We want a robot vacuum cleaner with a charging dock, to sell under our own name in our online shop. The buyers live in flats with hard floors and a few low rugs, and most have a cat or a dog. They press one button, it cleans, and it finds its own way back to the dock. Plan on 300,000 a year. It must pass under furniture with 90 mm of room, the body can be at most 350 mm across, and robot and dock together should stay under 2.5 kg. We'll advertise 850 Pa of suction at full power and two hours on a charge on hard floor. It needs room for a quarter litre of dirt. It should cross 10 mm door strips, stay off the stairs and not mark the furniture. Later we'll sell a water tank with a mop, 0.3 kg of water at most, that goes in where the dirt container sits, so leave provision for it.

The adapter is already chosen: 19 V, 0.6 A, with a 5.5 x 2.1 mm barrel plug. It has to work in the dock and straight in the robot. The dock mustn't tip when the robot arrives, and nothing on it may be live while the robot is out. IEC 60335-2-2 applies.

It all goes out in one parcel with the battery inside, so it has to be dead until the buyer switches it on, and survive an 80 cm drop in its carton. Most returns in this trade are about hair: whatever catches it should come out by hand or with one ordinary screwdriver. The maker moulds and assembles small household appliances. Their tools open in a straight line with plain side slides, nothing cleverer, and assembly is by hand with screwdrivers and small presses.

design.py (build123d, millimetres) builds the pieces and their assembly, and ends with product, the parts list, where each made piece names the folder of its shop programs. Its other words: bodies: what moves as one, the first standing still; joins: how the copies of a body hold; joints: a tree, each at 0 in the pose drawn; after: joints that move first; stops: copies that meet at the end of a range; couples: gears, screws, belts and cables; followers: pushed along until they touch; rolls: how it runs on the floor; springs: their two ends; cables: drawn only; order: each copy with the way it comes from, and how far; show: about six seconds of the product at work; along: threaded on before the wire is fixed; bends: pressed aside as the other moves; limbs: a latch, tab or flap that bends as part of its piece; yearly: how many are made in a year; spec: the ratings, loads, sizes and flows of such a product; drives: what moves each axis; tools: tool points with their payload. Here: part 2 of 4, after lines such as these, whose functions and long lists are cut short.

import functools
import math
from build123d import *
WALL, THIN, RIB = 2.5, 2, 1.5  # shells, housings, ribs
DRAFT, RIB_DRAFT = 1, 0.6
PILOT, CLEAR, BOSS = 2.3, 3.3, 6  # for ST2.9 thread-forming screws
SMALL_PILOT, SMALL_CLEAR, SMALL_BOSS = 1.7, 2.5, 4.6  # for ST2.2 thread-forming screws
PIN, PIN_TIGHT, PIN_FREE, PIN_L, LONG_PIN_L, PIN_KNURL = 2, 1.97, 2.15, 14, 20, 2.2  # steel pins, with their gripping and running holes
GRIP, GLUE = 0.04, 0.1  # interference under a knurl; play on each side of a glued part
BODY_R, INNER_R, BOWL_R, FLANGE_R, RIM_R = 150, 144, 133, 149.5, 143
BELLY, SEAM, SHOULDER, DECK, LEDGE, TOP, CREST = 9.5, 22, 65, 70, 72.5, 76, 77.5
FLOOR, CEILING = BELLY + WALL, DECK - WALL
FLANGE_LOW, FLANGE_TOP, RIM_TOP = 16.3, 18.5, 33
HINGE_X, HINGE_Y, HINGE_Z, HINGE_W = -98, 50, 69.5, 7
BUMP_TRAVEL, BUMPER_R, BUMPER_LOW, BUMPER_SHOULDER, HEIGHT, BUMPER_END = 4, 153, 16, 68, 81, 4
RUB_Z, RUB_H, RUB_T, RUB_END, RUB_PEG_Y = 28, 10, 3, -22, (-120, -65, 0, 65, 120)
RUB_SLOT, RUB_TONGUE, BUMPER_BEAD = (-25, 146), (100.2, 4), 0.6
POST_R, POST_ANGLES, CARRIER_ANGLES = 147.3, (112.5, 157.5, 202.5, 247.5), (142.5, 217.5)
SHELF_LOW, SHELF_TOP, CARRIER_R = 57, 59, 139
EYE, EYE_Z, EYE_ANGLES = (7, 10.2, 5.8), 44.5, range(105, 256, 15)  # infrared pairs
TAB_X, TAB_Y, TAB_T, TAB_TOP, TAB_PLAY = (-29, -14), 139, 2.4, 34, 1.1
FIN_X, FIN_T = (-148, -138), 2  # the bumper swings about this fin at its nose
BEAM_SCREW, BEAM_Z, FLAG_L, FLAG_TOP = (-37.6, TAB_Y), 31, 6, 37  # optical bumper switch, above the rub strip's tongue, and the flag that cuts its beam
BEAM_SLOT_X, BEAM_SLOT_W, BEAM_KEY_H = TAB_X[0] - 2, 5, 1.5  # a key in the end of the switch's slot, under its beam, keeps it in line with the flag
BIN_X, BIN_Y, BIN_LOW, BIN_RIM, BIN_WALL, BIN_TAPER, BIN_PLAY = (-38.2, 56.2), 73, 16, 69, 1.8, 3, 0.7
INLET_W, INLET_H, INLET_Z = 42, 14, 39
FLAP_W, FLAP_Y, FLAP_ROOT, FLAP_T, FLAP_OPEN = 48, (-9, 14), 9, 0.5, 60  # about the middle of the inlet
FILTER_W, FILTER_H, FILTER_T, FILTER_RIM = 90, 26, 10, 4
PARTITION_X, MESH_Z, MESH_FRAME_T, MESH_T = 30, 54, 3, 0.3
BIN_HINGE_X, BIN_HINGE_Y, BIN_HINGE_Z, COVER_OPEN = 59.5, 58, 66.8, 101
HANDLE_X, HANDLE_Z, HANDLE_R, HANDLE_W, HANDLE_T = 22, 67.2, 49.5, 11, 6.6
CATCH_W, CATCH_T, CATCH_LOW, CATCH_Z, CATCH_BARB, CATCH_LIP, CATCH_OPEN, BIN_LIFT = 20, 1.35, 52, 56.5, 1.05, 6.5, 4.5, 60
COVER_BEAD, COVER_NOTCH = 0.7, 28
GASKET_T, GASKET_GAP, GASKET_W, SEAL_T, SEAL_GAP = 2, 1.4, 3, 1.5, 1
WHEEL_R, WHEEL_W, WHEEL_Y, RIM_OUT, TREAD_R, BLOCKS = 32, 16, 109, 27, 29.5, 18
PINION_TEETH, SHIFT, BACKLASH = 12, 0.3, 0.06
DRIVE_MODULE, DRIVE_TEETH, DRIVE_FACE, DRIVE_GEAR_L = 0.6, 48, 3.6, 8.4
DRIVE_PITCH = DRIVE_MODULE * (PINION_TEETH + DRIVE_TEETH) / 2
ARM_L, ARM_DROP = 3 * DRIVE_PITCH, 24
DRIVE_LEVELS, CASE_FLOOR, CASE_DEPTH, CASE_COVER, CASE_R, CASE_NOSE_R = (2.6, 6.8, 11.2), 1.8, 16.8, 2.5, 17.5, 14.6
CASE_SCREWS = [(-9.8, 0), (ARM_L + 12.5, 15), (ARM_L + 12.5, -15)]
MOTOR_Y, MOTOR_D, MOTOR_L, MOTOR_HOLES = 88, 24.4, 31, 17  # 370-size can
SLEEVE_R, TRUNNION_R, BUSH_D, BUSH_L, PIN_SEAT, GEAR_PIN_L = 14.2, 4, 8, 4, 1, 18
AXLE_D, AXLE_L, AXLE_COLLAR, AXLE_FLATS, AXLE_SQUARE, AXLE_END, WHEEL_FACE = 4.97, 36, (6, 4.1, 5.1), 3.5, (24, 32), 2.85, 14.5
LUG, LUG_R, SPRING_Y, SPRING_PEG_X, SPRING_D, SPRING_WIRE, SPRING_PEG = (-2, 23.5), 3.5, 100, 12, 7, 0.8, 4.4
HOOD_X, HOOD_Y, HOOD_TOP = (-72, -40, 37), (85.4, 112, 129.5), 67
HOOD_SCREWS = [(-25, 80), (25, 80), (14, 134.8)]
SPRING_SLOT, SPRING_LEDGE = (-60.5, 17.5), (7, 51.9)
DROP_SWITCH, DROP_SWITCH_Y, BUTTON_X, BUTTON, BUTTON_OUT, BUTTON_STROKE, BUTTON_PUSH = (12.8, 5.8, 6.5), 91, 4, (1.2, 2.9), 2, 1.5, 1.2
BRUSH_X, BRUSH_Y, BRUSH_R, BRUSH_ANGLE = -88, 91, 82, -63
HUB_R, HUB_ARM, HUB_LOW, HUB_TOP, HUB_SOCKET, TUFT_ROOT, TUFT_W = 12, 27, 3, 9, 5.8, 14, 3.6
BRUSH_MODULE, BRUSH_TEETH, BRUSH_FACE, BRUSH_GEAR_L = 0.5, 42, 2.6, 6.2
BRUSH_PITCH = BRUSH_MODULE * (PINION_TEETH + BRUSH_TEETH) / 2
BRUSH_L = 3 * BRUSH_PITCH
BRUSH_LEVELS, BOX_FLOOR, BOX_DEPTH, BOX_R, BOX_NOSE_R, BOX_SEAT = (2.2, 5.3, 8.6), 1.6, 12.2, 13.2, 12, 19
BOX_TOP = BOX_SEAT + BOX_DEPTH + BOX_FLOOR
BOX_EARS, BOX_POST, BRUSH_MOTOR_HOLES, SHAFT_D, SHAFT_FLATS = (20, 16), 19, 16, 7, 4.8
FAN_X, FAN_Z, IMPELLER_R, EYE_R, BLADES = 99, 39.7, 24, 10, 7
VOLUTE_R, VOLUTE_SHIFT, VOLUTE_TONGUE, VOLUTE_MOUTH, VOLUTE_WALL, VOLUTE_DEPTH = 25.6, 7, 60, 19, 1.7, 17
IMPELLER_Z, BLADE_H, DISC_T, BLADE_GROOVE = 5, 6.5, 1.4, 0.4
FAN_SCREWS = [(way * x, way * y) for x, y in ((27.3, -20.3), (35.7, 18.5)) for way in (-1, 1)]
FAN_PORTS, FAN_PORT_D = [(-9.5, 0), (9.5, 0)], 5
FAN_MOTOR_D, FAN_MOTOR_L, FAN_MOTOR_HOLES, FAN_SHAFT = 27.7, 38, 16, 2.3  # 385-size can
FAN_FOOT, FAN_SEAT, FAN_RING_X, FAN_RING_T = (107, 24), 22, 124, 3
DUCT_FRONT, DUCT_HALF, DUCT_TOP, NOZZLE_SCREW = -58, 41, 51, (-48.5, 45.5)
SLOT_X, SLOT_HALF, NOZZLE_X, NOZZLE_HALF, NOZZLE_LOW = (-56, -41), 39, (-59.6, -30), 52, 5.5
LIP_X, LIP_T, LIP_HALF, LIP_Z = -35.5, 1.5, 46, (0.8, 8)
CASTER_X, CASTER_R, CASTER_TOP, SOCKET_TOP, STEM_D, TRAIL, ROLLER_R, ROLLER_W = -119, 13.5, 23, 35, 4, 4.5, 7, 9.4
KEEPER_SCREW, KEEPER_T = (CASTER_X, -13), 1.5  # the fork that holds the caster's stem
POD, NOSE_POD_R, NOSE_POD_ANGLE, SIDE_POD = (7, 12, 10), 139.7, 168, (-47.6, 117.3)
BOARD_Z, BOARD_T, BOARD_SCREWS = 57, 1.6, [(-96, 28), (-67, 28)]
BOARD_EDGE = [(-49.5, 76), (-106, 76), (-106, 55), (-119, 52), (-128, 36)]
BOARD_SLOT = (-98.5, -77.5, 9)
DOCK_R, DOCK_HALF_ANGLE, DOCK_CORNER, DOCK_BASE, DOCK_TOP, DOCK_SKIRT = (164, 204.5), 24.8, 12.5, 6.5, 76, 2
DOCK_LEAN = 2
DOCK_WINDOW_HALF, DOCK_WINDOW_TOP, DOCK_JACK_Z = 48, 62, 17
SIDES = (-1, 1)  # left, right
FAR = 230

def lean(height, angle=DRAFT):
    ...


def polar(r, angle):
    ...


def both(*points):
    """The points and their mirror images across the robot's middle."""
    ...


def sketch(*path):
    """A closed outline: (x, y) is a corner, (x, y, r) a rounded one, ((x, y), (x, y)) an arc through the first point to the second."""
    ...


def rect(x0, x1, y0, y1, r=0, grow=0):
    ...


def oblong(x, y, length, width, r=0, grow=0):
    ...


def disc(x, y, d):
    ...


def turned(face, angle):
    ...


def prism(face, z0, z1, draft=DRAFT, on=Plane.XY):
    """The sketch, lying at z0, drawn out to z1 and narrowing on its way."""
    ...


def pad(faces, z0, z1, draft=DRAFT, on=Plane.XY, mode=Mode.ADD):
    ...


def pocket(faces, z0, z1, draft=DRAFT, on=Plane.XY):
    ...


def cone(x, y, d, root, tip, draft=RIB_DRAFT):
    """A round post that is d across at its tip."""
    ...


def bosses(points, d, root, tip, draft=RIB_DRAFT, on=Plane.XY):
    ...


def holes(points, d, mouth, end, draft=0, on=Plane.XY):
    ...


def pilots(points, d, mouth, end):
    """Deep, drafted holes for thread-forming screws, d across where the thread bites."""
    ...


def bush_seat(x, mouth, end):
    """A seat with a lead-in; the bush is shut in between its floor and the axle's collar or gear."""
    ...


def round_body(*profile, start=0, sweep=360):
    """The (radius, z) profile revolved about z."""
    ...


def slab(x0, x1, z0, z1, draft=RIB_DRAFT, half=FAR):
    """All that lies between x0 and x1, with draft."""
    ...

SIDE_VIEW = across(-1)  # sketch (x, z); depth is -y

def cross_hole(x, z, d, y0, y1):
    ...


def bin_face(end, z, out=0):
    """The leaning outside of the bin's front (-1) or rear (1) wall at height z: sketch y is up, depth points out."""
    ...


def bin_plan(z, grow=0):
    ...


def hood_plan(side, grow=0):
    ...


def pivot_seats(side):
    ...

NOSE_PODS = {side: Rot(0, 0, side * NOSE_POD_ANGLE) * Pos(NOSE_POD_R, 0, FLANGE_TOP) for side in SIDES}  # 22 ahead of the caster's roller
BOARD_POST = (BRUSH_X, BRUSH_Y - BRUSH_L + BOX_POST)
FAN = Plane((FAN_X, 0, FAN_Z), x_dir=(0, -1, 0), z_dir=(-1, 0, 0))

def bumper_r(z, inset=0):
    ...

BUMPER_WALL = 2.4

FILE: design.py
def make_rub_strip():
    low, top, r = RUB_Z - RUB_H / 2, RUB_Z + RUB_H / 2, bumper_r(RUB_Z)
    with BuildPart() as part:
        add(round_body((bumper_r(low), low), (r + RUB_T - 0.3, low, 2), (r + RUB_T, RUB_Z), (r + RUB_T - 0.3, top, 2), (bumper_r(top), top)) & slab(-FAR, RUB_END, low, HEIGHT))
        behind = cone(0, 0, 2 * (r - BUMPER_WALL - 0.05), 0, HEIGHT, 0)
        for y in RUB_PEG_Y:  # barbed pegs
            root, wall = (-math.sqrt(at ** 2 - y * y) for at in (r + 1.5, r - BUMPER_WALL))
            bosses([(y, RUB_Z)], 2.9, root, wall + 2.8, 0, Plane.YZ)
            add(cone(y, RUB_Z, 3, wall - 3, wall + 3, 8).moved(Plane.YZ.location) & behind)
        back, (start, sweep) = r - BUMPER_WALL - 0.05, RUB_TONGUE  # a barbed tongue holds each end
        tongue = [(r + 1, 1.4), (back, 1.4), (back - 0.05, 1.95), (back - 1.9, 1.1)]
        profile = [(radius, RUB_Z + z) for radius, z in tongue] + [(back - 2, RUB_Z)] + [(radius, RUB_Z - z) for radius, z in tongue[::-1]]
        add([round_body(*profile, start=side * (start + sweep / 2) - sweep / 2, sweep=sweep) for side in SIDES])
    return part.part


def make_sensor_carrier():
    """Black shelf behind the window, with a pocket for each infrared unit."""
    back, low = CARRIER_R + RIB, EYE_Z - 0.5
    with BuildPart() as part:
        add(round_body((CARRIER_R + 0.2, low), (back, low), (back + 0.2, SHELF_LOW), (BUMPER_R - 2.7, SHELF_LOW), (BUMPER_R - 2.7, SHELF_TOP), (CARRIER_R, SHELF_TOP)) & slab(-FAR, -24, SHELF_TOP, 0))
        pad([turned(rect(back - 0.5, back + EYE[0] + 1, way * (EYE[1] / 2 - 0.1), way * (EYE[1] / 2 + 1.5)), angle) for angle in EYE_ANGLES for way in SIDES], SHELF_LOW + 0.1, low, RIB_DRAFT)
        pad([turned(rect(back - 0.5, back + EYE[0], -0.7, 0.7), angle) for angle in EYE_ANGLES], SHELF_LOW + 0.1, EYE_Z + EYE[2], RIB_DRAFT)
        holes([polar(POST_R, angle) for angle in POST_ANGLES + CARRIER_ANGLES], SMALL_CLEAR, SHELF_LOW, SHELF_TOP)
    return part.part


def make_bumper_retainer():
    """Hooks the bumper under the chassis. Its two tabs stop it and cut the switches' beams; a knock from the side swings it about the fin, and draws that side's tab back."""
    low, inner, posts = BUMPER_LOW - THIN, BOWL_R + WALL + TAB_PLAY + 0.3, [polar(POST_R, angle) for angle in POST_ANGLES]
    x0, x1 = (x + BUMP_TRAVEL for x in TAB_X)
    with BuildPart() as part:
        add(round_body((inner, low), (BUMPER_R - 0.5, low, 1.5), (BUMPER_R, BUMPER_LOW), (inner, BUMPER_LOW)) & slab(-FAR, BUMPER_END - 2, 0, HEIGHT, 0))
        for pod in NOSE_PODS.values():  # the drop sensors look down through these
            pocket(oblong(-3, 0, POD[0] + 7, POD[1] + 3, 2), low - FLANGE_TOP, BUMPER_LOW - FLANGE_TOP, 0, Plane(pod))
        # Lips inside the bumper's wall take a knock past the posts
        r = bumper_r(BUMPER_LOW, BUMPER_WALL + 0.15)
        add([round_body((r - 1.8, BUMPER_LOW), (r, BUMPER_LOW), (r - 0.1, BUMPER_LOW + 3), (r - 1.6, BUMPER_LOW + 3), start=a + 5, sweep=b - a - 10) for a, b in zip(POST_ANGLES, POST_ANGLES[1:])])
        bosses(posts, 6.5, BUMPER_LOW - 1, SHELF_LOW, 0.55)
        holes(posts, 4.4, low, SHELF_LOW - RIB, 0.55)
        holes(posts, SMALL_CLEAR, low, SHELF_LOW)
        pad(rect(1 - r, FIN_X[1], -FIN_T / 2, FIN_T / 2), BUMPER_LOW, FLANGE_TOP - 0.2)
        # Each tab's ramp pushes its spring off the cradle's lips as it goes in
        pad([rect(x0, x1, y - TAB_T / 2, y + TAB_T / 2) for y in (-TAB_Y, TAB_Y)], BUMPER_LOW, TAB_TOP, RIB_DRAFT)
        pad([rect(x0, x0 + FLAG_L, y - TAB_T / 2, y + TAB_T / 2) for y in (-TAB_Y, TAB_Y)], BUMPER_LOW, FLAG_TOP, RIB_DRAFT)
        for y in (-TAB_Y, TAB_Y):
            pocket(sketch((x1 - 1.8, TAB_TOP), (x1, TAB_TOP - 2.2), (x1, TAB_TOP)), y - TAB_T, y + TAB_T, 0, SIDE_VIEW)
    return part.part


def make_beam_switch():
    """Slotted optical switch with a screw ear, about its screw."""
    x = TAB_X[0] - BEAM_SCREW[0]
    with BuildPart() as part:
        pad(rect(x - 6, x + 3.8, -6, 6), 0, 6, 0)
        pocket(rect(BEAM_SLOT_X - BEAM_SCREW[0], x + 5, -BEAM_SLOT_W / 2, BEAM_SLOT_W / 2), 0, 6, 0)
        pad(rect(-2.6, x - 5, -2.6, 2.6), 0, 1.5, 0)
        holes([(0, 0)], SMALL_CLEAR, 0, 1.5)
    return part.part


def make_spring(d, wire, length):
    with BuildPart() as part:
        bosses([(0, 0)], d, 0, length, 0)
        holes([(0, 0)], d - 2 * wire, 0, length)
    return part.part


# Dust bin
def bin_room():
    return prism(bin_plan(BIN_RIM, -BIN_WALL), BIN_RIM, BIN_LOW + BIN_WALL, BIN_TAPER)


MESH_PEGS, MESH_POSTS = both((PARTITION_X - 1, 45)), (both((PARTITION_X - 1, 59), (PARTITION_X, 18)), both((-26, 34)))


@functools.cache
def make_bin():
    front = bin_face(-1, CATCH_Z).origin.X
    with BuildPart() as part:
        pad(bin_plan(BIN_RIM), BIN_RIM, BIN_LOW, BIN_TAPER)
        fillet(part.edges().group_by(Axis.Z)[0], 2.5)  # rides over the gaskets
        add(bin_room(), mode=Mode.SUBTRACT)
        # Partition between dust and clean air, ledges and pegs for the mesh frame
        inside = prism(bin_plan(BIN_RIM, -1.4), BIN_RIM, BIN_LOW + 1.4, BIN_TAPER)
        ribs = [rect(PARTITION_X - 1, PARTITION_X + 1, -FAR, FAR)] + [rect(-FAR, BIN_X[0] + 6, y - 0.95, y + 0.95) for y in (-45, 45)]
        add([prism(rib, BIN_LOW, MESH_Z, RIB_DRAFT) & inside for rib in ribs])
        bosses(MESH_PEGS, 3.2, BIN_LOW + 1, MESH_Z)
        bosses(MESH_PEGS, PIN, MESH_Z, MESH_Z + MESH_FRAME_T, 0)
        # Inlet, filter window, barb for the cover's catch, hinge lugs
        pocket(oblong(0, INLET_Z, INLET_W, INLET_H, 5), BIN_X[0], BIN_X[0] + 5, 0, Plane.YZ)
        pocket(oblong(0, 0, FILTER_W, FILTER_H, 0.5, FILTER_RIM), 1, -BIN_WALL - 0.5, 0, bin_face(1, FAN_Z))
        pocket(oblong(0, FAN_Z + FILTER_H / 4 + 0.12, FILTER_W - 0.1, FILTER_H / 2, 0.5, FILTER_RIM), BIN_X[1] - 5, BIN_X[1], 0, Plane.YZ)
        pad(sketch((front + 0.5, CATCH_Z), (BIN_X[0] - CATCH_BARB, CATCH_Z), (BIN_X[0] - CATCH_BARB, CATCH_Z + 0.6), (front + 0.3, CATCH_Z + 4)), -4, 4, 0, SIDE_VIEW)
        pad([rect(BIN_X[1] - 1.5, BIN_HINGE_X + 5.3, y + way * 4, y + way * 7) for y in (-BIN_HINGE_Y, BIN_HINGE_Y) for way in SIDES], BIN_RIM, BIN_HINGE_Z - 2.4)
        add(cross_hole(BIN_HINGE_X, BIN_HINGE_Z, PIN_TIGHT, -FAR, FAR), mode=Mode.SUBTRACT)
    return part.part


def make_inlet_flap():
    """Hangs by its upper edge inside the inlet, and keeps the dirt in when the air stops; y is up."""
    with BuildPart() as part:
        pad(rect(-FLAP_W / 2, FLAP_W / 2, *FLAP_Y, 2), 0, FLAP_T, 0)
    return part.part


def knuckle_mouth(y0, y1):
    """The slot by which a knuckle snaps off its pin when the cover is forced past its stop."""
    return prism(turned(rect(0, 6, 0.08 - PIN / 2, PIN / 2 - 0.08), 40).moved(Pos(BIN_HINGE_X, BIN_HINGE_Z)), -y0, -y1, 0, SIDE_VIEW)


CATCH_X, CATCH_KNEE = BIN_X[0] - 0.4, CATCH_LOW + 2.6  # inner face of the catch, and where it flares


def make_bin_cover():
    top, rebate, dish = BIN_RIM + THIN, BIN_RIM + SEAL_GAP, HANDLE_Z - HANDLE_T / 2 - 0.05
    crest, outer, tip = top + COVER_BEAD, CATCH_X - CATCH_T, BIN_X[0] - CATCH_LIP

    def recess(grow):
        r, back = HANDLE_R + 0.8 + grow, HANDLE_X + HANDLE_T / 2 + 0.3 + grow
        return sketch((back, -r, 1 + grow), (back, r, 1 + grow), (HANDLE_X, r), ((HANDLE_X - r, 0), (HANDLE_X, -r)))

    with BuildPart() as part:
        # Plate with a bead round its edge, and a rebate for the seal under that
        pad(bin_plan(BIN_RIM, 0.2), rebate, crest, 5)
        pocket(bin_plan(BIN_RIM, -1.6), crest, top, 75)
        pocket(oblong(BIN_X[1], 0, 12, 2 * COVER_NOTCH), crest, top, 45)
        pad(bin_plan(BIN_RIM, -GASKET_W - GLUE), rebate, BIN_RIM, 5)
        pad(recess(BIN_WALL), BIN_RIM, dish - BIN_WALL)
        pad([rect(HANDLE_X - 2.2, HANDLE_X + 2.2, side * (HANDLE_R + 2), side * (HANDLE_R + 6)) for side in SIDES], BIN_RIM, HANDLE_Z - 2.2)
        pocket(recess(0), top, dish)
        for posts, mesh in zip(MESH_POSTS, (0, MESH_T)):  # keep the mesh frame down against the air
            bosses(posts, 3, BIN_RIM, MESH_Z + MESH_FRAME_T + mesh + 0.1)
        pad([rect(BIN_HINGE_X - 12, BIN_HINGE_X - 0.4, y - 3.7, y + 3.7) for y in (-BIN_HINGE_Y, BIN_HINGE_Y)], rebate, crest, 0)
        for y in (-BIN_HINGE_Y, BIN_HINGE_Y):
            pad(sketch((BIN_HINGE_X - 2.3, top), (BIN_HINGE_X - 2.3, BIN_HINGE_Z - 2.3, 2.2), (BIN_HINGE_X + 2.3, BIN_HINGE_Z - 2.3, 2.2), (BIN_HINGE_X + 2.3, top, 2)), -y - 3.7, -y + 3.7, 0, SIDE_VIEW)
        # Catch: a long, tapering leaf that flares out for a finger
        pad(rect(outer, BIN_X[0] + 1, -CATCH_W / 2, CATCH_W / 2), rebate, crest, 0)
        pad(rect(outer, CATCH_X + 0.1, -CATCH_W / 2, CATCH_W / 2), rebate, CATCH_KNEE, RIB_DRAFT)
        flare = sketch((outer + 0.3, CATCH_KNEE + 0.6), (tip, CATCH_LOW + 1.1), (tip + 0.3, CATCH_LOW), (CATCH_X - 0.1, CATCH_KNEE - 0.5), (CATCH_X - 0.1, CATCH_KNEE + 0.6))
        pad(flare, 1 - CATCH_W / 2, CATCH_W / 2 - 1, 0, SIDE_VIEW)
        pocket(rect(-4.4, 4.4, CATCH_Z - 0.1, CATCH_Z + 3.5), CATCH_X - 3, CATCH_X + 1, 0, Plane.YZ)
        add([cross_hole(BIN_HINGE_X, BIN_HINGE_Z, PIN_FREE, -FAR, FAR), knuckle_mouth(-FAR, FAR)], mode=Mode.SUBTRACT)
        add(cross_hole(HANDLE_X, HANDLE_Z, PIN_TIGHT, -FAR, FAR), mode=Mode.SUBTRACT)
    return part.part


def make_bin_handle():
    """Half ring about the middle of its pivot."""
    h, inner = HANDLE_T / 2, HANDLE_R - HANDLE_W
    with BuildPart() as part:
        add(round_body((inner, 0), (inner + 0.15, -h), (HANDLE_R - 0.15, -h), (HANDLE_R, 0), (HANDLE_R - 0.15, h, 1.6), (inner + 0.15, h, 1.6), start=90, sweep=180))
        add([cross_hole(0, 0, HANDLE_T - 0.2, side * (inner + 0.8), side * (HANDLE_R - 0.8)) for side in SIDES])
        add([cross_hole(0, 0, HANDLE_T - 2, side * (inner - 7), side * (inner + 1)) for side in SIDES])
        add(round_body((inner + 2, -h), (HANDLE_R - 2, -h), (HANDLE_R - 2.2, h - 2.2, 1), (inner + 2.2, h - 2.2, 1)) & slab(-FAR, -3, -h, h), mode=Mode.SUBTRACT)  # cored
        pocket(sketch((-16, -h), (16, -h), (12, 0), (-12, 0)), -inner - 3, -inner + 8, 0, Plane.YZ)  # scoop for a fingertip
        add(cross_hole(0, 0, PIN_FREE, -FAR, FAR), mode=Mode.SUBTRACT)
    return part.part


def make_filter_carrier():
    """z points out of the bin's rear wall."""
    seat = lambda grow: oblong(0, 0, FILTER_W, FILTER_H, 0.5, grow)
    with BuildPart() as part:
        pad(seat(FILTER_RIM - GLUE), -BIN_WALL, 0, 0)
        pad(seat(FILTER_RIM + 1.2), -BIN_WALL - 0.02, -BIN_WALL - 1.4, 0)
        pad(seat(THIN), -BIN_WALL, -FILTER_T - RIB)
        pocket(seat(0.1), 0, -FILTER_T, RIB_DRAFT)
        pocket([oblong(way * 21.5, 0, 41, FILTER_H - 4, 1) for way in SIDES], -FILTER_T, -FILTER_T - RIB, 0)
    return part.part


def make_filter():
    """Pleated paper in a frame with a foam edge, which seals and grips in the carrier; one solid."""
    with BuildPart() as part:
        pad(oblong(0, 0, FILTER_W, FILTER_H, 0.5, 0.4), 0, -FILTER_T, 0)
        pleats = [sketch((y - 1.4, 0.1), (y, -7), (y + 1.4, 0.1)) for y in range(-9, 10, 3)]
        for way in SIDES:
            pocket(pleats, way * (FILTER_W / 2 - 3), way * 13, 0, Plane.YZ)
        pocket([rect(way * 0.8, way * 12, -8, 8) for way in SIDES], 0, -7, 0)  # leaves a tab to pull it by
    return part.part


MESH_X = (BIN_X[0] + 5, PARTITION_X - 4)


def make_mesh_frame():
    top = MESH_Z + MESH_FRAME_T
    with BuildPart() as part:
        pad(bin_plan(top, -BIN_WALL - 0.15), top, MESH_Z, BIN_TAPER)
        add(slab(PARTITION_X + 2, FAR, 0, HEIGHT, 0), mode=Mode.SUBTRACT)
        pocket([rect(MESH_X[0] + 2, MESH_X[1] - 2, y0, y1, 2) for y0, y1 in ((-66, -36), (-32, -2), (2, 32), (36, 66))], top, MESH_Z, 2)
        holes(MESH_PEGS, PIN - 0.1, top, MESH_Z)  # a push fit, so that it stays in the tipped bin
        holes(MESH_PEGS, PIN - 0.1, MESH_Z, MESH_Z + 0.5, 30)
        pad(oblong(PARTITION_X, 0, 1.8, 22, 0.8), top, top + 10)  # to lift it by
    return part.part


def make_mesh():
    with BuildPart() as part:
        pad(rect(*MESH_X, -68, 68, 3), 0, MESH_T, 0)
    return part.part


INLET_OPENING, FAN_OPENING = (INLET_W, INLET_H, 5), (FILTER_W - 2, FILTER_H - 1, 2)
BIN_OPENING = (BIN_X[1] - BIN_X[0] - 2 * GASKET_W, 2 * (BIN_Y - GASKET_W), 6 - GASKET_W)


def make_gasket(opening, thickness):
    with BuildPart() as part:
        pad(oblong(0, 0, *opening, GASKET_W), 0, thickness, 0)
        pocket(oblong(0, 0, *opening), 0, thickness, 0)
    return part.part


def make_inlet_gasket():
    return make_gasket(INLET_OPENING, GASKET_T)


def make_fan_gasket():
    return make_gasket(FAN_OPENING, GASKET_T)


def make_cover_seal():
    """Lies in the cover's rebate, and is squeezed by a third on the bin's rim."""
    return make_gasket(BIN_OPENING, SEAL_T)


# Gears
def teeth(module, count, shift, phase=0):
    """Involute outline, 20 degrees, with a tooth on +x unless phase turns it by that part of a pitch."""
    pressure, pitch = math.radians(20), module * count / 2
    base, tip, root = pitch * math.cos(pressure), pitch + module * (1 + shift), pitch - module * (1.25 - shift)
    involute = lambda a: math.tan(a) - a
    thick = module * (math.pi / 2 + 2 * shift * math.tan(pressure)) - BACKLASH
    half = lambda r: math.degrees(thick / (2 * pitch) + involute(pressure) - involute(math.acos(min(base / r, 1))))
    middle, path = (max(base, root) + tip) / 2, []
    for k in range(count):
        at = lambda r, way: polar(r, 360 * (k + phase) / count + way * half(r))
        foot = max(base, root)
        path += [at(root, -1)] + [at(foot, -1)] * (foot > root) + [(at(middle, -1), at(tip, -1)), at(tip, 1), (at(middle, 1), at(foot, 1))] + [at(root, 1)] * (foot > root)
    return sketch(*path)


def make_pinion(module, face):
    with BuildPart() as part:
        pad(teeth(module, PINION_TEETH, SHIFT), 0, face, 0)
        holes([(0, 0)], PIN - GRIP, 0, face)
    return part.part


def make_cluster(module, count, face, length):
    """A wheel with the next stage's pinion on it."""
    with BuildPart() as part:
        pad(teeth(module, count, -SHIFT, 0.5), 0, face, 0)
        web = (module * 8.5, module * (count / 2 - 4.5))
        add(round_body((web[0], face), (web[0] + 0.1, face - 1), (web[1] - 0.1, face - 1), (web[1], face)), mode=Mode.SUBTRACT)
        pad(teeth(module, PINION_TEETH, SHIFT), face, length, 0)
        holes([(0, 0)], PIN + 0.12, 0, length)
    return part.part


def make_drive_pinion():
    return make_pinion(DRIVE_MODULE, DRIVE_FACE + 0.6)


@functools.cache
def make_drive_gear():
    return make_cluster(DRIVE_MODULE, DRIVE_TEETH, DRIVE_FACE, DRIVE_GEAR_L)


def make_axle_gear():
    with BuildPart() as part:
        pad(teeth(DRIVE_MODULE, DRIVE_TEETH, -SHIFT, 0.5), 0, 4, 0)
        add(round_body((5, 4), (5.1, 2.4), (11.4, 2.4), (11.5, 4)), mode=Mode.SUBTRACT)
        bosses([(0, 0)], 9, 4, CASE_DEPTH - DRIVE_LEVELS[2] - 0.2)
        holes([(0, 0)], AXLE_D - GRIP, 0, 8)
    return part.part


def make_brush_pinion():
    return make_pinion(BRUSH_MODULE, BRUSH_FACE + 0.5)


@functools.cache
def make_brush_gear():
    return make_cluster(BRUSH_MODULE, BRUSH_TEETH, BRUSH_FACE, BRUSH_GEAR_L)


def make_brush_spindle():
    """Last wheel of the brush drive, with its journals and the square that takes the hub."""
    face, neck, end = 3, BOX_TOP - BRUSH_LEVELS[2] - HUB_TOP, BOX_TOP - BRUSH_LEVELS[2] - HUB_SOCKET
    with BuildPart() as part:
        pad(teeth(BRUSH_MODULE, BRUSH_TEETH, -SHIFT, 0.5), 0, face, 0)
        bosses([(0, 0)], 4, 0, BRUSH_LEVELS[1] - BRUSH_LEVELS[2] - 0.1)
        bosses([(0, 0)], 2.4, -1, BOX_FLOOR + 0.6 - BRUSH_LEVELS[2], 0)
        bosses([(0, 0)], SHAFT_D + 3, face, BOX_DEPTH - BRUSH_LEVELS[2] - 0.2, 0)
        bosses([(0, 0)], SHAFT_D - 0.25, face, neck)
        pad(turned(oblong(0, 0, SHAFT_FLATS, SHAFT_FLATS, 0.5), -BRUSH_ANGLE), neck, end, 0)
        pilots([(0, 0)], SMALL_PILOT, end, face - 1)
    return part.part


def case_plan(nose, r, pitch, grow=0):
    """Outline of a three-stage gear case, from the motor's axis along +x."""
    nose, r = nose + grow, r + grow
    turn = math.degrees(math.acos((nose - r) / pitch))
    (x0, y0), (x1, y1), (x2, y2) = polar(nose, turn), polar(r, turn), polar(r, (turn + 90) / 2)
    return sketch((x0, y0), ((-nose, 0), (x0, -y0)), (pitch + x1, -y1), ((pitch + x2, -y2), (pitch, -r)), (3 * pitch, -r), ((3 * pitch + r, 0), (3 * pitch, r)), (pitch, r), ((pitch + x2, y2), (pitch + x1, y1)))


# Wheel modules: x from the pivot toward the axle, z outward from the motor's face
DRIVE_PINS = [(DRIVE_PITCH, 0), (2 * DRIVE_PITCH, 0)]


def make_gear_case():
    plan = lambda grow: case_plan(CASE_NOSE_R, CASE_R, DRIVE_PITCH, grow)
    with BuildPart() as part:
        pad(plan(0), CASE_DEPTH, 0, RIB_DRAFT)
        bosses(CASE_SCREWS[1:], SMALL_BOSS + 0.6, CASE_DEPTH, 0)
        pocket(plan(-CASE_FLOOR), CASE_DEPTH, CASE_FLOOR, RIB_DRAFT)
        bosses(CASE_SCREWS[:1], SMALL_BOSS, 1, CASE_DEPTH)
        pad(rect(-CASE_NOSE_R + 1.2, CASE_SCREWS[0][0], -2.1, 2.1), 1, CASE_DEPTH, RIB_DRAFT)
        bosses([(0, 0)], 2 * SLEEVE_R - 0.2, 0, -5, 1.5)
        holes([(0, 0)], MOTOR_D + 0.3, -5, 0, 1.5)
        for pin, level in zip(DRIVE_PINS, DRIVE_LEVELS):
            bosses([pin], 5, 1, level - 0.15)
        bosses([(ARM_L, 0)], BUSH_D + 3.6, 1, 1.2 + BUSH_L, 2)
        bush_seat(ARM_L, 1.2 + BUSH_L, 1.2)
        holes([(ARM_L, 0), (0, 0)], 6.5, CASE_FLOOR, 0, 3)
        holes(DRIVE_PINS, PIN + 0.02, CASE_DEPTH, PIN_SEAT)
        holes(both((0, MOTOR_HOLES / 2)), 2.8, 0, CASE_FLOOR)
        pilots(CASE_SCREWS, SMALL_PILOT, CASE_DEPTH, CASE_DEPTH - 8)
        holes(CASE_SCREWS, SMALL_CLEAR, 0, CASE_DEPTH - 9.5, RIB_DRAFT)
    return part.part


def make_gear_cover(side):
    face, (x, y) = CASE_DEPTH + CASE_COVER, (LUG[0], -side * LUG[1])
    with BuildPart() as part:
        lug = [rect(x - LUG_R, x + LUG_R, 0, y - side * LUG_R, LUG_R - 0.05), sketch((x - 11, y * 0.4), (x - LUG_R, y), (x, y), (x, y * 0.4))]
        pad([case_plan(CASE_NOSE_R, CASE_R, DRIVE_PITCH), *[disc(*p, SMALL_BOSS + 1) for p in CASE_SCREWS[1:]], *lug], CASE_DEPTH, face, 0)
        bosses([(x, y)], SPRING_PEG - 0.15, CASE_DEPTH, 0.5)  # takes the spring, and works the drop switch
        for pin, level in zip(DRIVE_PINS, DRIVE_LEVELS):
            bosses([pin], 5, CASE_DEPTH, level + DRIVE_GEAR_L + 0.15)
        shoulder = HOOD_Y[1] - THIN - MOTOR_Y - 0.4
        bosses([(0, 0)], 2 * TRUNNION_R + 3, face, shoulder)
        bosses([(0, 0)], 2 * TRUNNION_R - 0.1, shoulder, shoulder + 3, DRAFT)
        holes([(0, 0)], 4.4, CASE_DEPTH, shoulder + 1.2, DRAFT)
        bosses([(ARM_L, 0)], BUSH_D + 3.6, face, CASE_DEPTH + BUSH_L + 1.2)
        bush_seat(ARM_L, CASE_DEPTH, CASE_DEPTH + BUSH_L)
        holes([(ARM_L, 0)], 6.5, CASE_DEPTH + 2, CASE_DEPTH + BUSH_L + 2, 3)
        bosses(DRIVE_PINS, 5, face, face + 1)
        holes(DRIVE_PINS, PIN + 0.05, DRIVE_LEVELS[0], PIN_SEAT + GEAR_PIN_L + 0.2)  # blind, as in the case: the pins are shut in
        holes(CASE_SCREWS, SMALL_CLEAR, CASE_DEPTH, face)
    return part.part


def make_left_gear_cover():
    return make_gear_cover(-1)


def make_right_gear_cover():
    return make_gear_cover(1)


def lug_at(drop):
    """Where the spring's peg is, in the robot's x and z, with the wheel dropped by that angle."""
    x, z, _ = Vector(*LUG).rotate(Axis.Z, -drop)
    return x - ARM_L, z + WHEEL_R


def case_top(y, x=0):
    """Height of the gear case's upper side, with the wheel up."""
    draft, flank = lean(MOTOR_Y + CASE_DEPTH - y, RIB_DRAFT), math.asin((CASE_R - CASE_NOSE_R) / DRIVE_PITCH)
    return WHEEL_R + min(CASE_R - draft, (CASE_NOSE_R - draft) / math.cos(flank) + (x + ARM_L) * math.tan(flank))


# The arm's peg meets the button 3 degrees before full drop, and has opened the switch 1.5 before it; the switch lies with its button forward
BUTTON_AT = (lug_at(ARM_DROP)[0] + SPRING_PEG / 2 - BUTTON_PUSH, lug_at(ARM_DROP)[1])
DROP_SWITCH_PLACE = {side: Pos(BUTTON_AT[0], side * DROP_SWITCH_Y, BUTTON_AT[1] + BUTTON_X) * Rot(0, 90, 0) for side in SIDES}
LEAD_NOTCH_X, SPRING_BARB_Z = -29, lug_at(0)[1] + SPRING_WIRE / 2 + 0.2


def spring_slot(side, x0, low):
    """Opening in the housing's roof, from x0 to the rear, through which the spring is hooked on."""
    return prism(rect(x0, SPRING_SLOT[1], side * (SPRING_Y - SPRING_D / 2 - 0.5), side * (SPRING_Y + SPRING_D / 2 + 0.5)), HOOD_TOP, low, RIB_DRAFT)


def barb_window(side):
    """Lets the mould's core up under the barb of the spring's post."""
    return prism(oblong(SPRING_PEG_X + SPRING_PEG / 2 + 0.6, side * SPRING_Y, 1.8, 2.6), SPRING_LEDGE[1] - 2, SPRING_BARB_Z, RIB_DRAFT)


def lead_notch(side):
    return prism(rect(LEAD_NOTCH_X - 3, LEAD_NOTCH_X + 3, side * (HOOD_Y[0] - 1), side * (HOOD_Y[0] + THIN + 1)), HOOD_TOP, HOOD_TOP - 11)

@functools.cache
def make_wheel_housing(side):
    """Upper half of the wheel housing, with both stops of the arm, the spring's post and the seat of the drop switch."""
    def arch(inset):
        x0, x1 = HOOD_X[0] - 1 + inset, HOOD_X[2] + 1 - inset
        return prism(sketch((x0, 0), (x1, 0), (x1, HOOD_TOP - inset, 31 - inset), (x0, HOOD_TOP - inset, 10 - inset)), -FAR, FAR, 0, SIDE_VIEW)

    span = lambda x0, x1, y0, y1: rect(x0, x1, side * y0, side * y1)
    (length, width, height), inside, (ledge_x, ledge) = DROP_SWITCH, HOOD_TOP - 1, SPRING_LEDGE
    stop_x, stop_z = lug_at(ARM_DROP)
    screws = [(px, side * py) for px, py in HOOD_SCREWS]
    with BuildPart() as part:
        add(prism(hood_plan(side), WHEEL_R, DECK, RIB_DRAFT) & arch(0))
        pad([rect(px - 4, px + 4, side * (py - 3.4), side * (HOOD_Y[0] + 1), 1) for px, py in HOOD_SCREWS[:2]], WHEEL_R, WHEEL_R + THIN, 0)
        pad(rect(-8, HOOD_SCREWS[2][0] + 4, side * (HOOD_Y[2] - 1), side * (TAB_Y + 2), 1), WHEEL_R, WHEEL_R + THIN, 0)
        add(prism(hood_plan(side, -THIN), WHEEL_R, DECK, RIB_DRAFT) & arch(THIN), mode=Mode.SUBTRACT)
        add(pivot_seats(side), mode=Mode.SUBTRACT)
        pad(span(-4, -2, HOOD_Y[0] + 1.5, 95.5), inside, case_top(95.5), RIB_DRAFT)
        pad(span(stop_x + LUG_R - 0.1, stop_x + LUG_R + 2.2, SPRING_Y + 4.2, HOOD_Y[1] - 1.5), inside, stop_z - 0.8, RIB_DRAFT)
        # Slot for the spring, which ends in a trough with a barbed post
        add(prism(span(ledge_x, SPRING_SLOT[1] + 1.7, SPRING_Y - 5.7, SPRING_Y + 5.7), DECK, ledge - 1.6, RIB_DRAFT) & arch(1))
        add([spring_slot(side, SPRING_SLOT[0], HOOD_TOP - THIN - 1), spring_slot(side, ledge_x - 1, ledge)], mode=Mode.SUBTRACT)
        wire, back = SPRING_BARB_Z, SPRING_PEG_X + SPRING_PEG / 2
        bosses([(SPRING_PEG_X, side * SPRING_Y)], SPRING_PEG - 0.15, ledge, wire + 3.4)
        pad(sketch((back - 1, wire), (back + 0.7, wire), (back + 0.7, wire + 0.5), (back - 1, wire + 2.4)), -side * SPRING_Y - 1, -side * SPRING_Y + 1, 0, SIDE_VIEW)
        add(barb_window(side), mode=Mode.SUBTRACT)
        holes([(SPRING_PEG_X - 0.2, side * SPRING_Y)], 1.5, ledge - 1.6, wire + 1, RIB_DRAFT)
        # Seat of the drop switch, and the notch for its lead
        x, seat = BUTTON_AT[0] + BUTTON_OUT + height / 2, BUTTON_AT[1] + BUTTON_X + length / 2
        pad(span(x - height / 2 - RIB, x + height / 2 + RIB, HOOD_Y[0] + 1.5, DROP_SWITCH_Y + width / 2 + RIB), inside, seat - 3.2, RIB_DRAFT)
        pocket(oblong(x, side * DROP_SWITCH_Y, height, width, grow=GLUE), seat - 3.2, seat, 0)
        add(lead_notch(side), mode=Mode.SUBTRACT)
        holes(screws, CLEAR, WHEEL_R, WHEEL_R + THIN)
    return part.part


def make_left_wheel_housing():
    return make_wheel_housing(-1)


def make_right_wheel_housing():
    return make_wheel_housing(1)


def make_drop_switch():
    """Detector switch with its button pointing along -z."""
    top = BUTTON_OUT + DROP_SWITCH[2]
    with BuildPart() as part:
        pad(oblong(0, 0, *DROP_SWITCH[:2]), BUTTON_OUT, top, 0)
        pocket(oblong(BUTTON_X, 0, *BUTTON, grow=0.05), BUTTON_OUT, top - 1, 0)
        pad([oblong(x, 0, 0.9, 0.5) for x in (-2.25, 2.25)], top, top + 3, 0)
    return part.part


def make_switch_button():
    with BuildPart() as part:
        pad(oblong(BUTTON_X, 0, *BUTTON), 0.02, 6, 0)
    return part.part


AXLE_Z, HUB_Z = 1.3, WHEEL_Y - MOTOR_Y
AXLE_GROOVE = HUB_Z + WHEEL_FACE + 0.05 - AXLE_Z


def make_axle():
    """Collar, knurled seat of the gear, square for the wheel, and a groove for an E-clip DIN 6799 2.3."""
    r, (collar, low, high), (start, end) = AXLE_D / 2, AXLE_COLLAR, AXLE_SQUARE
    with BuildPart() as part:
        add(round_body((0, 0), (r - 0.4, 0), (r, 0.4), (r, low), (collar / 2, low), (collar / 2, high), (r, high), (r, start), (0, start)))
        pad(oblong(0, 0, AXLE_FLATS, AXLE_FLATS), start, end, 0)
        r, low, high = AXLE_END / 2, AXLE_GROOVE, AXLE_GROOVE + 0.65  # a little under the clip's 3, so that the groove can be rolled
        add(round_body((0, end), (r, end), (r, low), (1.15, low), (1.15, high), (r, high), (r, AXLE_L - 0.3), (r - 0.3, AXLE_L), (0, AXLE_L)))
    return part.part


def make_bush():
    with BuildPart() as part:
        bosses([(0, 0)], BUSH_D, 0, BUSH_L, 0)
        holes([(0, 0)], 5.03, 0, BUSH_L)
    return part.part


def rim_outline():
    """Outside of the wheel's rim, with the ridge that keys the tyre."""
    w, r = WHEEL_W, RIM_OUT
    return [(r - 0.15, 0), (r, w / 2 - 1), (r + 1, w / 2 - 1), (r + 1, w / 2 + 1), (r, w / 2 + 1), (r - 0.15, w)]


def make_wheel():
    web, start, square = WHEEL_FACE - THIN, CASE_DEPTH + BUSH_L + 1.5 - HUB_Z, AXLE_Z + AXLE_SQUARE[0] - HUB_Z
    with BuildPart() as part:
        add(round_body((RIM_OUT - 2.2, 0), *rim_outline(), (RIM_OUT - 2.3, WHEEL_W), (RIM_OUT - 2.4, WHEEL_FACE), (0, WHEEL_FACE), (0, start), (4.5, start), (4.7, web), (RIM_OUT - 2.4, web)))
        pad([turned(rect(4, RIM_OUT - 1.5, -RIB / 2, RIB / 2), 60 * k) for k in range(6)], web + 0.5, 4, RIB_DRAFT)
        holes([(0, 0)], AXLE_D + 0.2, start, square)
        pocket(oblong(0, 0, AXLE_FLATS + 0.2, AXLE_FLATS + 0.2), square, web, RIB_DRAFT)
        holes([(0, 0)], AXLE_END + 0.1, web, WHEEL_FACE)
    return part.part


@functools.cache
def make_tyre():
    """Two staggered rows of blocks."""
    def row(phase):
        path = []
        for k in range(BLOCKS):
            at = lambda r, part: polar(r, 90 + 360 * (k + phase + part) / BLOCKS)
            path += [at(TREAD_R, -0.32), at(WHEEL_R, -0.26), (at(WHEEL_R, 0), at(WHEEL_R, 0.26)), at(TREAD_R, 0.32)]
        return sketch(*path)

    with BuildPart() as part:
        pad(row(0), WHEEL_W / 2, 0, RIB_DRAFT)
        pad(row(0.5), WHEEL_W / 2, WHEEL_W, RIB_DRAFT)
        add(round_body((0, 0), *rim_outline(), (0, WHEEL_W)), mode=Mode.SUBTRACT)
    return part.part


def make_motor(d, length, shaft, screw, pitch, boss, encoder=False, vents=()):
    """A brushed motor's can, its face on z = 0 and its shaft along +z."""
    with BuildPart() as part:
        add(round_body((0, -length - 2), (3.2, -length - 2), (3.2, -length), (d / 2, -length, 0.5), (d / 2, 0, 1), (boss / 2, 0), (boss / 2, 1.5), (0, 1.5)))
        if encoder:  # Hall board with its five-way plug
            pad(oblong(0, 0, 16, 18, 2), -length - 1, -length - 2.4, 0)
            pad(oblong(-6, 0, 4, 12), -length - 2, -length - 6, 0)
        else:
            pad([oblong(x, 0, 0.5, 2) for x in (-d / 2 + 3, d / 2 - 3)], -length, -length - 3, 0)
        holes([(0, 0)], shaft + 0.06, 2, -length - 3)
        holes(both((0, pitch / 2)), screw, 0, -4)
        if vents:  # the cooling air's way, from the end cap to the face
            holes([(y, x) for x, y in vents], 4, -length, 5 - length)
            holes(vents, 4, 0, -5)
    return part.part


def make_rotor(length, shaft, out, encoder=False):
    with BuildPart() as part:
        bosses([(0, 0)], shaft, -length - 4 if encoder else -length - 1.5, out, 0)
        if encoder:
            bosses([(0, 0)], 7, -length - 2.8, -length - 5.3, 0)
    return part.part


# Side brush drives: x from the motor toward the brush, z down from the motor's face
BRUSH_PINS = [(BRUSH_PITCH, 0), (2 * BRUSH_PITCH, 0)]
BOX_PEGS = both((-5, 7.9))


def make_brush_case():
    plan = lambda grow: case_plan(BOX_NOSE_R, BOX_R, BRUSH_PITCH, grow)
    with BuildPart() as part:
        pad(plan(0), BOX_DEPTH, 0, RIB_DRAFT)
        pad([rect(BOX_EARS[0] - 3.3, BOX_EARS[0] + 3.3, side * (BOX_R - 1.2), side * (BOX_EARS[1] + 3.3), 1.5) for side in SIDES], BOX_DEPTH, BOX_DEPTH - THIN, 0)
        pocket(plan(-BOX_FLOOR), BOX_DEPTH, BOX_FLOOR, RIB_DRAFT)
        for pin, level in zip(BRUSH_PINS, BRUSH_LEVELS):
            bosses([pin], 4.4, 1, level - 0.15)
        bosses([(BRUSH_L, 0)], 4.8, 1, BRUSH_LEVELS[1] - 0.3)
        bosses(BOX_PEGS, 4.4, 1, BOX_DEPTH)
        bosses([(BOX_POST, 0)], SMALL_BOSS, 0.5, BOX_TOP - BOARD_Z)  # carries the main board
        pilots([(BOX_POST, 0)], SMALL_PILOT, BOX_TOP - BOARD_Z, BOX_TOP - BOARD_Z + 8)
        holes([(BOX_POST, 0)], SMALL_CLEAR, BOX_FLOOR, -13, RIB_DRAFT)
        holes([(BRUSH_L, 0)], 2.55, BOX_DEPTH, BOX_FLOOR)
        holes(BOX_PEGS, PIN + 0.1, BOX_DEPTH, BOX_DEPTH - 3.2)
        holes(BOX_PEGS, PIN + 0.1, BOX_DEPTH, BOX_DEPTH - 0.6, 20)
        holes(BOX_PEGS, 2, 0, BOX_DEPTH - 4.7, RIB_DRAFT)
        holes(BRUSH_PINS, PIN + 0.02, BOX_DEPTH, PIN_SEAT)
        holes([(0, 0)], 6.3, 0, BOX_FLOOR)
        holes(both((0, BRUSH_MOTOR_HOLES / 2)), 2.3, 0, BOX_FLOOR)
        holes(both(BOX_EARS), CLEAR, 0, BOX_DEPTH)
    return part.part


def make_brush_cover():
    face, end = BOX_DEPTH + BOX_FLOOR, BOX_TOP - BELLY
    with BuildPart() as part:
        pad([case_plan(BOX_NOSE_R, BOX_R, BRUSH_PITCH), oblong(BOX_EARS[0], 0, 6.6, 2 * BOX_EARS[1] + 6.6, 1.5)], BOX_DEPTH, face, 0)
        for pin, level in zip(BRUSH_PINS, BRUSH_LEVELS):
            bosses([pin], 4.4, BOX_DEPTH, level + BRUSH_GEAR_L + 0.15)
        bosses(BOX_PEGS, PIN, BOX_DEPTH, BOX_DEPTH - 3, 0)
        bosses([(BRUSH_L, 0)], SHAFT_D + 3.2, face, end)
        holes([(BRUSH_L, 0)], SHAFT_D - 0.05, BOX_DEPTH, end, RIB_DRAFT)
        bosses(BRUSH_PINS, 4.4, face, PIN_SEAT + PIN_L + 1.2)
        holes(BRUSH_PINS, PIN + 0.05, BRUSH_LEVELS[0], PIN_SEAT + PIN_L + 0.2)  # blind, as in the case: the pins are shut in
        holes(both(BOX_EARS), CLEAR, BOX_DEPTH, face)
    return part.part


TUFT_Z = (5.3, 7.3)


def make_brush_hub():
    with BuildPart() as part:
        add(round_body((0, HUB_LOW), (HUB_R - 3, HUB_LOW), ((HUB_R - 1, HUB_LOW + 1.4), (HUB_R, HUB_TOP - 0.6)), (HUB_R, HUB_TOP - 0.2), (HUB_R - 1.8, HUB_TOP - 0.2), (HUB_R - 2, HUB_SOCKET + 0.2), (5, HUB_SOCKET + 0.2), (4.9, HUB_TOP - 0.2), (0, HUB_TOP - 0.2)))
        pad([turned(rect(HUB_R - 1.6, HUB_ARM, -TUFT_W / 2 - 1.3, TUFT_W / 2 + 1.3), 120 * k) for k in range(3)], TUFT_Z[1] + 1.1, TUFT_Z[0] - 1.1)
        pocket([turned(rect(TUFT_ROOT, HUB_ARM + 1, -TUFT_W / 2, TUFT_W / 2), 120 * k) for k in range(3)], TUFT_Z[1], TUFT_Z[0], 0)
        pocket(oblong(0, 0, SHAFT_FLATS, SHAFT_FLATS, 0.5, 0.05), HUB_TOP, HUB_SOCKET, 0)
        holes([(0, 0)], 5, HUB_LOW, HUB_SOCKET - 1.3)
        holes([(0, 0)], SMALL_CLEAR, HUB_LOW, HUB_TOP)
    return part.part


def make_tuft():
    """A bundle of bristles that fans out and drops to the floor; one solid, and the same for left and right."""
    cut = lambda x, w, z0, z1: rect(-w / 2, w / 2, z0, z1).moved(Plane.YZ.offset(x).location)
    with BuildPart() as part:
        loft([cut(TUFT_ROOT, TUFT_W, *TUFT_Z), cut(HUB_ARM + 1, TUFT_W, *TUFT_Z), cut(52, 5.5, 2.4, 4), cut(BRUSH_R, 9, 0.05, 0.85)], ruled=True)
    return part.part


# Fan: z forward from the motor's face, y up
def scroll(grow):
    """One of the volute's two walls, from its tongue to its mouth: the gap round the impeller opens from 1.6 to 8.6."""
    r, shift = VOLUTE_R + grow, VOLUTE_SHIFT
    return [polar(r, VOLUTE_TONGUE), polar(r, (VOLUTE_TONGUE + 90) / 2), (0, r), (-shift, r), (polar(r, 135)[0] - shift, polar(r, 135)[1]), (-shift - r, 0), (-shift - r, -VOLUTE_MOUTH)]


def path_through(a, b, c, d, e, f, g):
    return [a, (b, c), d, (e, f), g]


def volute():
    """Outline of both scrolls; there is no height for one of twice the size."""
    wall = scroll(VOLUTE_WALL)
    return sketch(*path_through(*wall), *path_through(*[(-x, -y) for x, y in wall]))


def make_fan_casing():
    foot_y, foot_z = FAN_SEAT + 2 - FAN_Z, FAN_X - FAN_FOOT[0]
    (a, b, c, d, e, f, g), outside = scroll(0), path_through(*scroll(VOLUTE_WALL))
    wall = sketch(*outside, g, f, (e, d), c, (b, a))
    with BuildPart() as part:
        pad([wall, turned(wall, 180)], 0, VOLUTE_DEPTH, RIB_DRAFT)
        bosses(FAN_SCREWS, SMALL_BOSS + 0.4, THIN, VOLUTE_DEPTH, DRAFT)
        pad([volute(), rect(-FAN_FOOT[1] - 7, FAN_FOOT[1] + 7, foot_y - 1, foot_y + 6, 1), *[disc(*p, SMALL_BOSS + 1.2) for p in FAN_SCREWS]], 0, THIN, RIB_DRAFT)
        pad([rect(side * FAN_FOOT[1] - 6, side * FAN_FOOT[1] + 6, foot_y - 0.08, foot_y + 2.08) for side in SIDES], 0, foot_z - 5, RIB_DRAFT)
        pocket([rect(side * FAN_FOOT[1] - 2.8, side * FAN_FOOT[1] + 2.8, foot_z + 2.8, foot_z - 9, 2.75) for side in SIDES], -foot_y + 1, -foot_y - 3, 0, SIDE_VIEW)
        holes([(0, 0)], 10.2, 0, THIN)
        holes(FAN_PORTS, FAN_PORT_D, 0, THIN)  # the impeller's back draws air through the motor
        holes(both((0, FAN_MOTOR_HOLES / 2)), 2.8, 0, THIN)
        pilots(FAN_SCREWS, SMALL_PILOT, VOLUTE_DEPTH, VOLUTE_DEPTH - 6)
        holes(FAN_SCREWS, SMALL_CLEAR, 0, VOLUTE_DEPTH - 7.5, RIB_DRAFT)
    return part.part


def make_fan_inlet():
    """Closes the volute, and gathers the air behind the filter."""
    face, mouth = VOLUTE_DEPTH + THIN, lambda grow: oblong(0, 0, *FAN_OPENING, grow)
    rim = Plane(FAN.location.inverse() * bin_face(1, FAN_Z, GASKET_GAP).location)
    with BuildPart() as part:
        pad(mouth(2.7), face, face + 26, RIB_DRAFT)
        pocket(mouth(0.3), face + 26, face, RIB_DRAFT)
        pocket(oblong(0, 0, FAR, FAR), 0, -10, 0, rim)
        pad([volute(), mouth(3), *[disc(*p, SMALL_BOSS + 1.2) for p in FAN_SCREWS]], VOLUTE_DEPTH, face, 0)
        holes([(0, 0)], 2 * EYE_R + 3.8, VOLUTE_DEPTH, face)
        holes(FAN_SCREWS, SMALL_CLEAR, VOLUTE_DEPTH, face)
        pad([turned(oblong(0, 0, 2 * EYE_R + 9, 1.6), way * 45) for way in SIDES], face, face + 2.5)  # keeps a finger out while the bin is away
    return part.part


def blades(width):
    camber = Edge.make_three_point_arc(polar(EYE_R + 1.6, 0), polar(17, -35), polar(IMPELLER_R - 1.5, -59))
    return [turned(SlotArc(camber, width).face(), 360 * k / BLADES) for k in range(BLADES)]


def make_impeller():
    plans = blades(1.5)
    with BuildPart() as part:
        add(round_body((0, 0), (IMPELLER_R, 0), (IMPELLER_R - 0.1, DISC_T), (6, DISC_T), ((4, 2.6), (3, 6)), (0, 6)))
        pad(plans, DISC_T, DISC_T + BLADE_H + BLADE_GROOVE)
        holes([(0, 0)], FAN_SHAFT - GRIP, 0, 6)
        holes([(0, 0)], FAN_SHAFT - GRIP, 0, 0.6, 30)
    return part.part


def make_impeller_shroud():
    """Its grooves locate the blades for the ultrasonic weld."""
    grooves = blades(1.4)
    with BuildPart() as part:
        add(round_body((EYE_R, 0), (IMPELLER_R, 0), (IMPELLER_R, DISC_T), (EYE_R + 1.4, DISC_T, 1), (EYE_R + 1.3, 5), (EYE_R + 0.1, 5)))
        pocket(grooves, 0, BLADE_GROOVE, 0)
    return part.part


def make_motor_ring():
    with BuildPart() as part:
        add(round_body((FAN_MOTOR_D / 2 - 0.35, 0), (FAN_MOTOR_D / 2 + FAN_RING_T, 0, 0.6), (FAN_MOTOR_D / 2 + FAN_RING_T, 8, 0.6), (FAN_MOTOR_D / 2 - 0.35, 8)))
    return part.part


def make_grommet():
    with BuildPart() as part:
        add(round_body((1.5, 0), (4.5, 0), (4.5, 2), (2.8, 2), (2.8, 4), (4.5, 4), (4.5, 6), (1.5, 6)))
    return part.part


# Suction duct and nozzle
def duct_body(inset, low, top):
    def cut(z):
        rise = (z - FLOOR) / (DUCT_TOP - FLOOR)
        half = DUCT_HALF - 13 * rise - inset
        return rect(DUCT_FRONT + 3 * rise + inset, bin_face(-1, z).origin.X - GASKET_GAP - inset, -half, half, 3 - inset).moved(Pos(0, 0, z))

    return Solid.make_loft([cut(low).outer_wire(), cut(top).outer_wire()], ruled=True)


def make_suction_duct():
    x, y = NOZZLE_SCREW
    with BuildPart() as part:
        add(duct_body(0, FLOOR, DUCT_TOP))
        bosses(both(NOZZLE_SCREW), BOSS, FLOOR, FLOOR + 9.5)
        pad(rect(x - 1, x + 1, -y, y), FLOOR, FLOOR + 6.5)
        add(duct_body(BIN_WALL, FLOOR - 1, DUCT_TOP - BIN_WALL), mode=Mode.SUBTRACT)
        pocket(oblong(0, INLET_Z, INLET_W, INLET_H, 5), BIN_X[0] - 6, BIN_X[0] + 3, 0, Plane.YZ)
        holes(both(NOZZLE_SCREW), PILOT, FLOOR, FLOOR + 9.5)
    return part.part


def make_nozzle():
    with BuildPart() as part:
        pad(rect(*NOZZLE_X, -NOZZLE_HALF, NOZZLE_HALF, 5), BELLY, NOZZLE_LOW, 15)
        pocket(sketch((NOZZLE_X[0] - 0.2, BELLY - 0.3), (SLOT_X[0] - 0.6, NOZZLE_LOW), (NOZZLE_X[0] - 0.2, NOZZLE_LOW)), -FAR, FAR, 0, SIDE_VIEW)  # rides over sills
        pad(rect(*SLOT_X, -SLOT_HALF, SLOT_HALF, 2, -0.15), BELLY, FLOOR - 0.3, 0)
        pocket(rect(*SLOT_X, -SLOT_HALF, SLOT_HALF, 2, -0.2), NOZZLE_LOW, BELLY, 16)
        pocket(rect(*SLOT_X, -SLOT_HALF, SLOT_HALF, 2, -1.35), BELLY - 0.5, FLOOR, 0)
        pocket(oblong(LIP_X, 0, LIP_T - 0.2, 2 * LIP_HALF), NOZZLE_LOW, LIP_Z[1], 0)
        holes(both(NOZZLE_SCREW), 6, NOZZLE_LOW, BELLY - RIB)
        holes(both(NOZZLE_SCREW), CLEAR, NOZZLE_LOW, BELLY)
    return part.part


def make_nozzle_lip():
    with BuildPart() as part:
        pad(rect(-LIP_HALF, LIP_HALF, *LIP_Z, 0.5), 0, LIP_T, 0)
    return part.part


# Caster, about its stem
CUP_TOP = CASTER_TOP - 2
STEM_LOW, STEM_GROOVE = CUP_TOP - 5, SOCKET_TOP - 0.2
CUP_LOW = ROLLER_R - 2.6


def caster_ramp():
    """What is cut from the cup's leading side, so that it rides up a sill."""
    return prism(sketch((TRAIL - ROLLER_R, CUP_LOW), (-CASTER_R - 0.5, BELLY + 2), (-FAR, BELLY + 2), (-FAR, CUP_LOW)), -FAR, FAR, 0, SIDE_VIEW)


def make_caster_cup():
    """The roller's pin snaps into two slit cheeks, so that it can be pulled out and cleaned."""
    low, throat = CUP_LOW, PIN / 2 - 0.2
    half = [(throat + 0.6, low), (throat, ROLLER_R - 1), (throat, ROLLER_R), (0.6, ROLLER_R), (0.5, ROLLER_R + 7.5)]
    keyhole = sketch(*[(TRAIL + x, z) for x, z in half], *[(TRAIL - x, z) for x, z in half[::-1]])
    with BuildPart() as part:
        add(round_body((CASTER_R, low), (CASTER_R - 0.25, CUP_TOP, 2.5), (3.8, CUP_TOP), (3.7, CASTER_TOP), (0, CASTER_TOP), (0, STEM_LOW + 1), (4, STEM_LOW + 1), (4.1, CUP_TOP - THIN), (CASTER_R - 1.8, CUP_TOP - THIN, 1), (CASTER_R - 1.6, low)))
        cheeks = [prism(rect(TRAIL - 2.9, FAR, side * (ROLLER_W / 2 + 0.3), side * (ROLLER_W / 2 + 2.6)), CUP_TOP - 1.5, low, RIB_DRAFT) for side in SIDES]
        add([cheek & cone(0, 0, 2 * CASTER_R - 2, 0, CUP_TOP, 0) for cheek in cheeks])
        holes([(0, 0)], STEM_D - 0.06, STEM_LOW, CASTER_TOP)
        pocket([keyhole, disc(TRAIL, ROLLER_R, PIN + 0.04)], -ROLLER_W, ROLLER_W, 0, SIDE_VIEW)
        add(caster_ramp(), mode=Mode.SUBTRACT)
    return part.part


def make_caster_roller():
    w, r = ROLLER_W / 2, ROLLER_R
    with BuildPart() as part:
        add(round_body((PIN_FREE / 2, -w), (2.8, -w), (2.9, -1), (r - 2.6, -1), (r - 2.8 + 0.3, -w), (r - 1.1, -w), ((r, 0), (r - 1.1, w)), (r - 2.5, w), (r - 2.6, 1), (2.9, 1), (2.8, w), (PIN_FREE / 2, w)))
    return part.part


def make_caster_stem():
    r, neck = STEM_D / 2, STEM_GROOVE + 1.8
    with BuildPart() as part:  # knurled over its head, with a neck for the keeper; the slopes above it spread the keeper's arms
        add(round_body((0, STEM_LOW - 0.2), (3.2, STEM_LOW - 0.2, 0.3), (3.2, STEM_LOW + 1), (r, STEM_LOW + 1), (r, STEM_GROOVE), (1.6, STEM_GROOVE), (1.6, neck), (r, neck + 0.4), (r, neck + 1.4), (r - 0.6, neck + 2.4), (0, neck + 2.4)))
    return part.part


def make_caster_keeper():
    """Fork round the stem's neck; its arms spread when the caster is pulled out or pushed in."""
    y = KEEPER_SCREW[1]
    with BuildPart() as part:
        pad(rect(-3.65, 3.65, y - 2.8, 3.5, 1), 0, KEEPER_T, 0)
        pocket(rect(-1.65, 1.65, y + 3, 9, 1.2), 0, KEEPER_T, 0)
        holes([(0, y)], SMALL_CLEAR, 0, KEEPER_T)
    return part.part


def make_main_board():
    x0, x1, width = BOARD_SLOT
    with BuildPart() as part:
        pad(sketch(*BOARD_EDGE, *[(x, -y) for x, y in BOARD_EDGE[::-1]]), 0, BOARD_T, 0)
        pocket([rect(x0, x1, y - width / 2, y + width / 2, 1) for y in (-HINGE_Y, HINGE_Y)], 0, BOARD_T, 0)
        holes(both(*BOARD_SCREWS, BOARD_POST), SMALL_CLEAR, 0, BOARD_T)
    return part.part


# Dock
def dock_plan(grow=0):
    (r0, r1), a = DOCK_R, DOCK_HALF_ANGLE
    face = sketch(polar(r1, 180 - a), ((-r1, 0), polar(r1, 180 + a)), polar(r0, 180 + a), ((-r0, 0), polar(r0, 180 - a)))
    face = face.fillet_2d(DOCK_CORNER, face.vertices())
    return Face(face.outer_wire().offset_2d(grow)) if grow else face


def dock_notch(play=0):
    return prism(rect(-DOCK_R[0] - 8, -100, play - DOCK_WINDOW_HALF, DOCK_WINDOW_HALF - play), DOCK_BASE - 1, DOCK_WINDOW_TOP - play)


DOCK_END = Plane((*polar(sum(DOCK_R) / 2, 180 - DOCK_HALF_ANGLE), DOCK_BASE), x_dir=(*polar(1, 180 - DOCK_HALF_ANGLE), 0), z_dir=(*polar(1, 90 - DOCK_HALF_ANGLE), lean(1, DOCK_LEAN)))
DOCK_JACK = DOCK_END.location * Pos(0, DOCK_JACK_Z - DOCK_BASE, 0)
